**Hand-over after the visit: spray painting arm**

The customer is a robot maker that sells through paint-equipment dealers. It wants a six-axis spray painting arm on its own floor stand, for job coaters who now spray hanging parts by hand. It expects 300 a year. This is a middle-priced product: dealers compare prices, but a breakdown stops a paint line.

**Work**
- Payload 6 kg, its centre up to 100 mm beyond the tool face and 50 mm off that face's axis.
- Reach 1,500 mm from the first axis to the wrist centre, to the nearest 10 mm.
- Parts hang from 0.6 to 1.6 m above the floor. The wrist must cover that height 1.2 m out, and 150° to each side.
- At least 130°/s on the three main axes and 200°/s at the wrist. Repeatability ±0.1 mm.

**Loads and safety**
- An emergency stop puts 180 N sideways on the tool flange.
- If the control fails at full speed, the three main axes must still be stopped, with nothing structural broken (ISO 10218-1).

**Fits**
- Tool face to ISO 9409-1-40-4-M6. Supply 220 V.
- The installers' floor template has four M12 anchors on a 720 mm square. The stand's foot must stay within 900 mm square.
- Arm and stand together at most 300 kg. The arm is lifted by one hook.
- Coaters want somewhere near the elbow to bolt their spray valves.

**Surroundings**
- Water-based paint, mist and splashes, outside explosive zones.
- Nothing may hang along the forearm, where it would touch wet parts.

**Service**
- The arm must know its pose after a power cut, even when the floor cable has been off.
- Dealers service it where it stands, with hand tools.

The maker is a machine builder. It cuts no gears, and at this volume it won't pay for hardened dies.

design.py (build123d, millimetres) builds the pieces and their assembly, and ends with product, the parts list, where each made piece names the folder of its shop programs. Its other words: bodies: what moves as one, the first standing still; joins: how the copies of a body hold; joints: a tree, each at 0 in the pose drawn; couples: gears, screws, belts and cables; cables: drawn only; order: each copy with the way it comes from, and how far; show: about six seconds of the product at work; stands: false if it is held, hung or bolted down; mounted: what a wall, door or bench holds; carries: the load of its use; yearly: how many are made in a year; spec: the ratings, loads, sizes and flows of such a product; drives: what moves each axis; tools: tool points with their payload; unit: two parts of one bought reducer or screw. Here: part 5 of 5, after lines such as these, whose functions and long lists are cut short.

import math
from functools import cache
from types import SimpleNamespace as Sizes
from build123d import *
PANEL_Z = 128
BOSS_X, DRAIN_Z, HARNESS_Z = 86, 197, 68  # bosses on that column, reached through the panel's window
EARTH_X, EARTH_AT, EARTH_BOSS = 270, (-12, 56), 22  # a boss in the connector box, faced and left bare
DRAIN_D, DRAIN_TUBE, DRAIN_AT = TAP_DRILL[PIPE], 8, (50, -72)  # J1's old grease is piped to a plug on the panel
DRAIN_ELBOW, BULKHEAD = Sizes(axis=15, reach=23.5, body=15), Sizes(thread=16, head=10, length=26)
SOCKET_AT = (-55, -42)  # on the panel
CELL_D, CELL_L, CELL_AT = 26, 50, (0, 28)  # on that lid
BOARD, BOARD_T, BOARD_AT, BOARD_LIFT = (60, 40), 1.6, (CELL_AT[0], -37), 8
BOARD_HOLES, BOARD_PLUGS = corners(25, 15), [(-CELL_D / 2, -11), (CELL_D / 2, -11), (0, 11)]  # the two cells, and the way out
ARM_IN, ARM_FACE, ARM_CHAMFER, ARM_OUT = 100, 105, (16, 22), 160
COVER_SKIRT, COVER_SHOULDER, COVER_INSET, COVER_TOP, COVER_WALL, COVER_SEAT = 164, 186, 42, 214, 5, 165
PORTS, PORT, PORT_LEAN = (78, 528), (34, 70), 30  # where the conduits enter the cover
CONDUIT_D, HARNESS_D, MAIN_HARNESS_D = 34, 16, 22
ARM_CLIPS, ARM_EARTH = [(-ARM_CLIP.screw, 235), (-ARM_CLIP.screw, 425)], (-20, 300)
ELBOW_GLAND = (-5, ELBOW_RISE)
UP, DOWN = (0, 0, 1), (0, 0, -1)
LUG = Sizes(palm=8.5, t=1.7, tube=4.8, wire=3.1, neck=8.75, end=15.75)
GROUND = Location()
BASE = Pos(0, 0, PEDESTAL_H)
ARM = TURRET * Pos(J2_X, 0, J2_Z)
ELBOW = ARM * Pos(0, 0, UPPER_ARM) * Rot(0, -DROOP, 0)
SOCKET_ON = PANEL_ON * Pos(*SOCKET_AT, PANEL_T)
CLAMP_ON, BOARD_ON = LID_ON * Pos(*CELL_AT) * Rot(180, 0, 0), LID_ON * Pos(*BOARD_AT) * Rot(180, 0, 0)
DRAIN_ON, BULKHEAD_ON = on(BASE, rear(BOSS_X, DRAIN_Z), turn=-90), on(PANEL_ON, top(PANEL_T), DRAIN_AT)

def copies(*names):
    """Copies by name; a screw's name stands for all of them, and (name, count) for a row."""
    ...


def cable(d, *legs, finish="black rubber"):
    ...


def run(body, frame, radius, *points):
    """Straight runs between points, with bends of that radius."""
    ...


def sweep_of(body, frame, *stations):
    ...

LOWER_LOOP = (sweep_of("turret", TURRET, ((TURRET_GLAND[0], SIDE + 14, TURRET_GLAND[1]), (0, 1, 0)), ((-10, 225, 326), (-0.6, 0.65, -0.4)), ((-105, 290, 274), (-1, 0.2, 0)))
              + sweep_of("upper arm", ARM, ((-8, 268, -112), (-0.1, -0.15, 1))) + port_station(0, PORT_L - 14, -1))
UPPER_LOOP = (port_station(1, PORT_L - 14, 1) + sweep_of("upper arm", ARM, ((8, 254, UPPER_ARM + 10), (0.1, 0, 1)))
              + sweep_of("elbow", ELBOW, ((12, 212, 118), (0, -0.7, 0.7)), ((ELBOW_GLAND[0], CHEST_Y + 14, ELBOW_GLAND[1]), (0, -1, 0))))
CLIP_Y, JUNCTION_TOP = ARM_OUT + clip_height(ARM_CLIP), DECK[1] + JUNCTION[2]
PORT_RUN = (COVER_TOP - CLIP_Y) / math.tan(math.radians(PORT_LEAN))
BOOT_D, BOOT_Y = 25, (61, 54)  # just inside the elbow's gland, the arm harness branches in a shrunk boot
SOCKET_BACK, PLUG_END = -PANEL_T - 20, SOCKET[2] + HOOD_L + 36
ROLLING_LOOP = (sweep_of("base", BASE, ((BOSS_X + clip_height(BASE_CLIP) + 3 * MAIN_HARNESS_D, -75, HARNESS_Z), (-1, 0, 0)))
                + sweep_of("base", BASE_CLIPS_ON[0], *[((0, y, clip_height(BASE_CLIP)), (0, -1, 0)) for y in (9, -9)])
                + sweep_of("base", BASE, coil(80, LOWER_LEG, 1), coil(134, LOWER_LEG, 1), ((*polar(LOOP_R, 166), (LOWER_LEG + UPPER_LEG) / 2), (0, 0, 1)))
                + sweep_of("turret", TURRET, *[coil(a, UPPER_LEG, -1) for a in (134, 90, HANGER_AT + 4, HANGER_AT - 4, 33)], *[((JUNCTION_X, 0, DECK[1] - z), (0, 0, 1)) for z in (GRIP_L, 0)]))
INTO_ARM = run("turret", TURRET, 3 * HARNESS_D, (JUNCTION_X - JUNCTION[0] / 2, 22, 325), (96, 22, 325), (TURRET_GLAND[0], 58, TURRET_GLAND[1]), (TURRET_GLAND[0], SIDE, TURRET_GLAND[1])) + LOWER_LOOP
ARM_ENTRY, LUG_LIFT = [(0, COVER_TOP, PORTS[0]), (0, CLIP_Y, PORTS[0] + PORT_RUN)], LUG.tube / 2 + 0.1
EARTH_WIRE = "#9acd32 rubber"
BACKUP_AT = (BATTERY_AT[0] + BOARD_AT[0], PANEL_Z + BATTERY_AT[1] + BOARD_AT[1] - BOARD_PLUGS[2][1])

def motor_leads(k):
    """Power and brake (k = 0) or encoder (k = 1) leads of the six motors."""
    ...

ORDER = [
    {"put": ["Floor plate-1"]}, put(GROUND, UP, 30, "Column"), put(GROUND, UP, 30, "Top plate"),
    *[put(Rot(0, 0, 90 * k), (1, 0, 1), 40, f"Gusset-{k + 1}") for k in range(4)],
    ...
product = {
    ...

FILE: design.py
    # Rails, all but the encoder backup from the cabinet through the floor cable and the socket:
    #   motor phases, 220 V from six servo drives: J1 and J2 8.2 A (29 A peak), J3 4.1 A (13 A), J4 1.5 A (5 A), J5 and J6 1.1 A (3.5 A), each with its earth core;
    #     in the socket a phase of J1 or J2 takes three contacts of 10 A, one of J3 two and the others one: with brakes, encoders and screen, 70 of its 72
    #     leads: J1 and J2 4 x 2.5 mm2 and the brake pair in 12 mm, J3 4 x 1 mm2 and the pair in 8 mm, J4 to J6 6 x 0.5 mm2 in 6 mm, and flat from the fork's plugs on
    #   earth, from the socket's earth contact to its own screw in the base, and by a core of the harness to one in the upper arm
    #   brakes, 24 V 3 A from the brake relay board, in each motor's orange lead; the stop buttons on cabinet and pendant cut the drives and drop these relays
    #   encoders, 5 V 0.2 A each from their drives, with one screened RS-485 pair and the backup pair, in each motor's green lead
    #   encoder backup, 3.6 V under 1 mA from the two cells, through the battery board into the main harness, and on by the junctions to all six encoders, with or without the floor cable
    # The harness is one length from the socket to the elbow. It branches in the turret junction to the plugs of J1 and J2, and runs on in the conduits; in the elbow it branches
    # to the plugs of J3 and J4 and to four more on the plug bracket. Four leads join the sockets there to those on the fork's plug plate, which take the plugs of J5 and J6.
    # The plugs pass the holes one after the other, the socket's contacts are snapped in last, and the split grips and glands close round the cable
    "cables": [
        cable(24, sweep_of("base", SOCKET_ON, ((0, 0, PLUG_END), UP)),
              sweep_of("base", GROUND, ((590, -55, 505), (0.7, 0, -0.7)), ((700, -55, 270), (0.05, 0, -1)), ((640, -55, 105), (-0.15, 0.1, -1)), ((705, 0, 12), (1, 0.6, 0)))),
        cable(MAIN_HARNESS_D, sweep_of("base", SOCKET_ON, ((0, -15, SOCKET_BACK), DOWN)), ROLLING_LOOP),
        cable(CONDUIT_D, LOWER_LOOP), cable(CONDUIT_D, UPPER_LOOP),
        cable(HARNESS_D, INTO_ARM, run("upper arm", ARM, 60, *ARM_ENTRY, (0, CLIP_Y, PORTS[1] - PORT_RUN), (0, COVER_TOP, PORTS[1])), UPPER_LOOP,
              sweep_of("elbow", ELBOW, ((ELBOW_GLAND[0], BOOT_Y[0], ELBOW_GLAND[1]), (0, -1, 0)))),
        cable(BOOT_D, sweep_of("elbow", ELBOW, *[((ELBOW_GLAND[0], y, ELBOW_GLAND[1]), (0, -1, 0)) for y in BOOT_Y])),
        *motor_leads(0), *motor_leads(1),
        cable(3, sweep_of("base", SOCKET_ON, ((0, 35, SOCKET_BACK), DOWN)),
              run("base", BASE, 10, (270, SOCKET_AT[0], 121), (255, SOCKET_AT[0], 121), (255, EARTH_AT[0], 112), *[(EARTH_X + LUG_LIFT, EARTH_AT[0], EARTH_AT[1] + z) for z in (36, LUG.end)]), finish=EARTH_WIRE),
        cable(3, INTO_ARM, run("upper arm", ARM, 20, *ARM_ENTRY, (0, CLIP_Y, ARM_EARTH[1] - 50), *[(ARM_EARTH[0], ARM_OUT + LUG_LIFT, ARM_EARTH[1] - z) for z in (26, LUG.end)]), finish=EARTH_WIRE),
        *[cable(2.5, run("base", CLAMP_ON, 8, (x, CELL_L / 2, CELL_D / 2), (x, CELL_L / 2 + 10, CELL_D / 2), (x, CELL_L / 2 + 10, 32), (x, CELL_AT[1] - BOARD_AT[1] + y, 32),
                         (x, CELL_AT[1] - BOARD_AT[1] + y, BOARD_LIFT + BOARD_T)), finish="red rubber") for x, y in BOARD_PLUGS[:2]],
        # The backup lead lies in a loop on the box's floor, with 250 mm of slack for the battery lid
        cable(3, sweep_of("base", BOARD_ON, ((*BOARD_PLUGS[2], BOARD_LIFT + BOARD_T), UP)),
              run("base", BASE, 15, (290, *BACKUP_AT), (270, *BACKUP_AT), (270, BACKUP_AT[0], 23), (270, 88, 23), (205, 88, 23), (205, -60, 23), (205, -75, HARNESS_Z), (185, -75, HARNESS_Z)),
              ROLLING_LOOP, finish="red rubber"),
        # The tube for J1's old grease
        cable(DRAIN_TUBE, sweep_of("base", DRAIN_ON, ((DRAIN_ELBOW.reach, 0, DRAIN_ELBOW.axis), (1, 0, 0))),
              run("base", BASE, 4 * DRAIN_TUBE, (BOSS_X + DRAIN_ELBOW.axis, 0, 160), (BOSS_X + DRAIN_ELBOW.axis, 0, 118), *[(x, DRAIN_AT[0], PANEL_Z + DRAIN_AT[1]) for x in (230, 270)]),
              sweep_of("base", BULKHEAD_ON, ((0, 0, -BULKHEAD.length), UP)), finish="white plastic")],
    "order": ORDER,  # the cables are laid and plugged before each cover goes on
    "show": [{"move": dict(zip(("J1", "J2", "J3", "J4", "J5", "J6"), pose)), "seconds": seconds} for *pose, seconds in (
        (-45, 15, -15, -45, -90, 45, 1.1), (45, 15, -15, 45, -90, -45, 1.1), (45, 28, 0, 55, -110, -30, 0.5), (-45, 28, 0, -55, -110, 30, 1.1),
        (-45, 45, 10, -60, -130, 20, 0.5), (45, 45, 10, 60, -130, -20, 1.1), (0, 0, 0, 0, 0, 0, 1))],
    "stands": False,
    "mounted": copies("Floor plate", ("Anchor stud", 4)),
    "carries": [{"on": ["Tool flange-1"], "newtons": 60}],
    "spec": {"grams": 250500, "volts": 220, "mates": [["Tool flange-1", "PCD 40"]], "loads": [{"on": "Tool flange-1", "newtons": 180, "way": [0, 1, 0]}]},
}
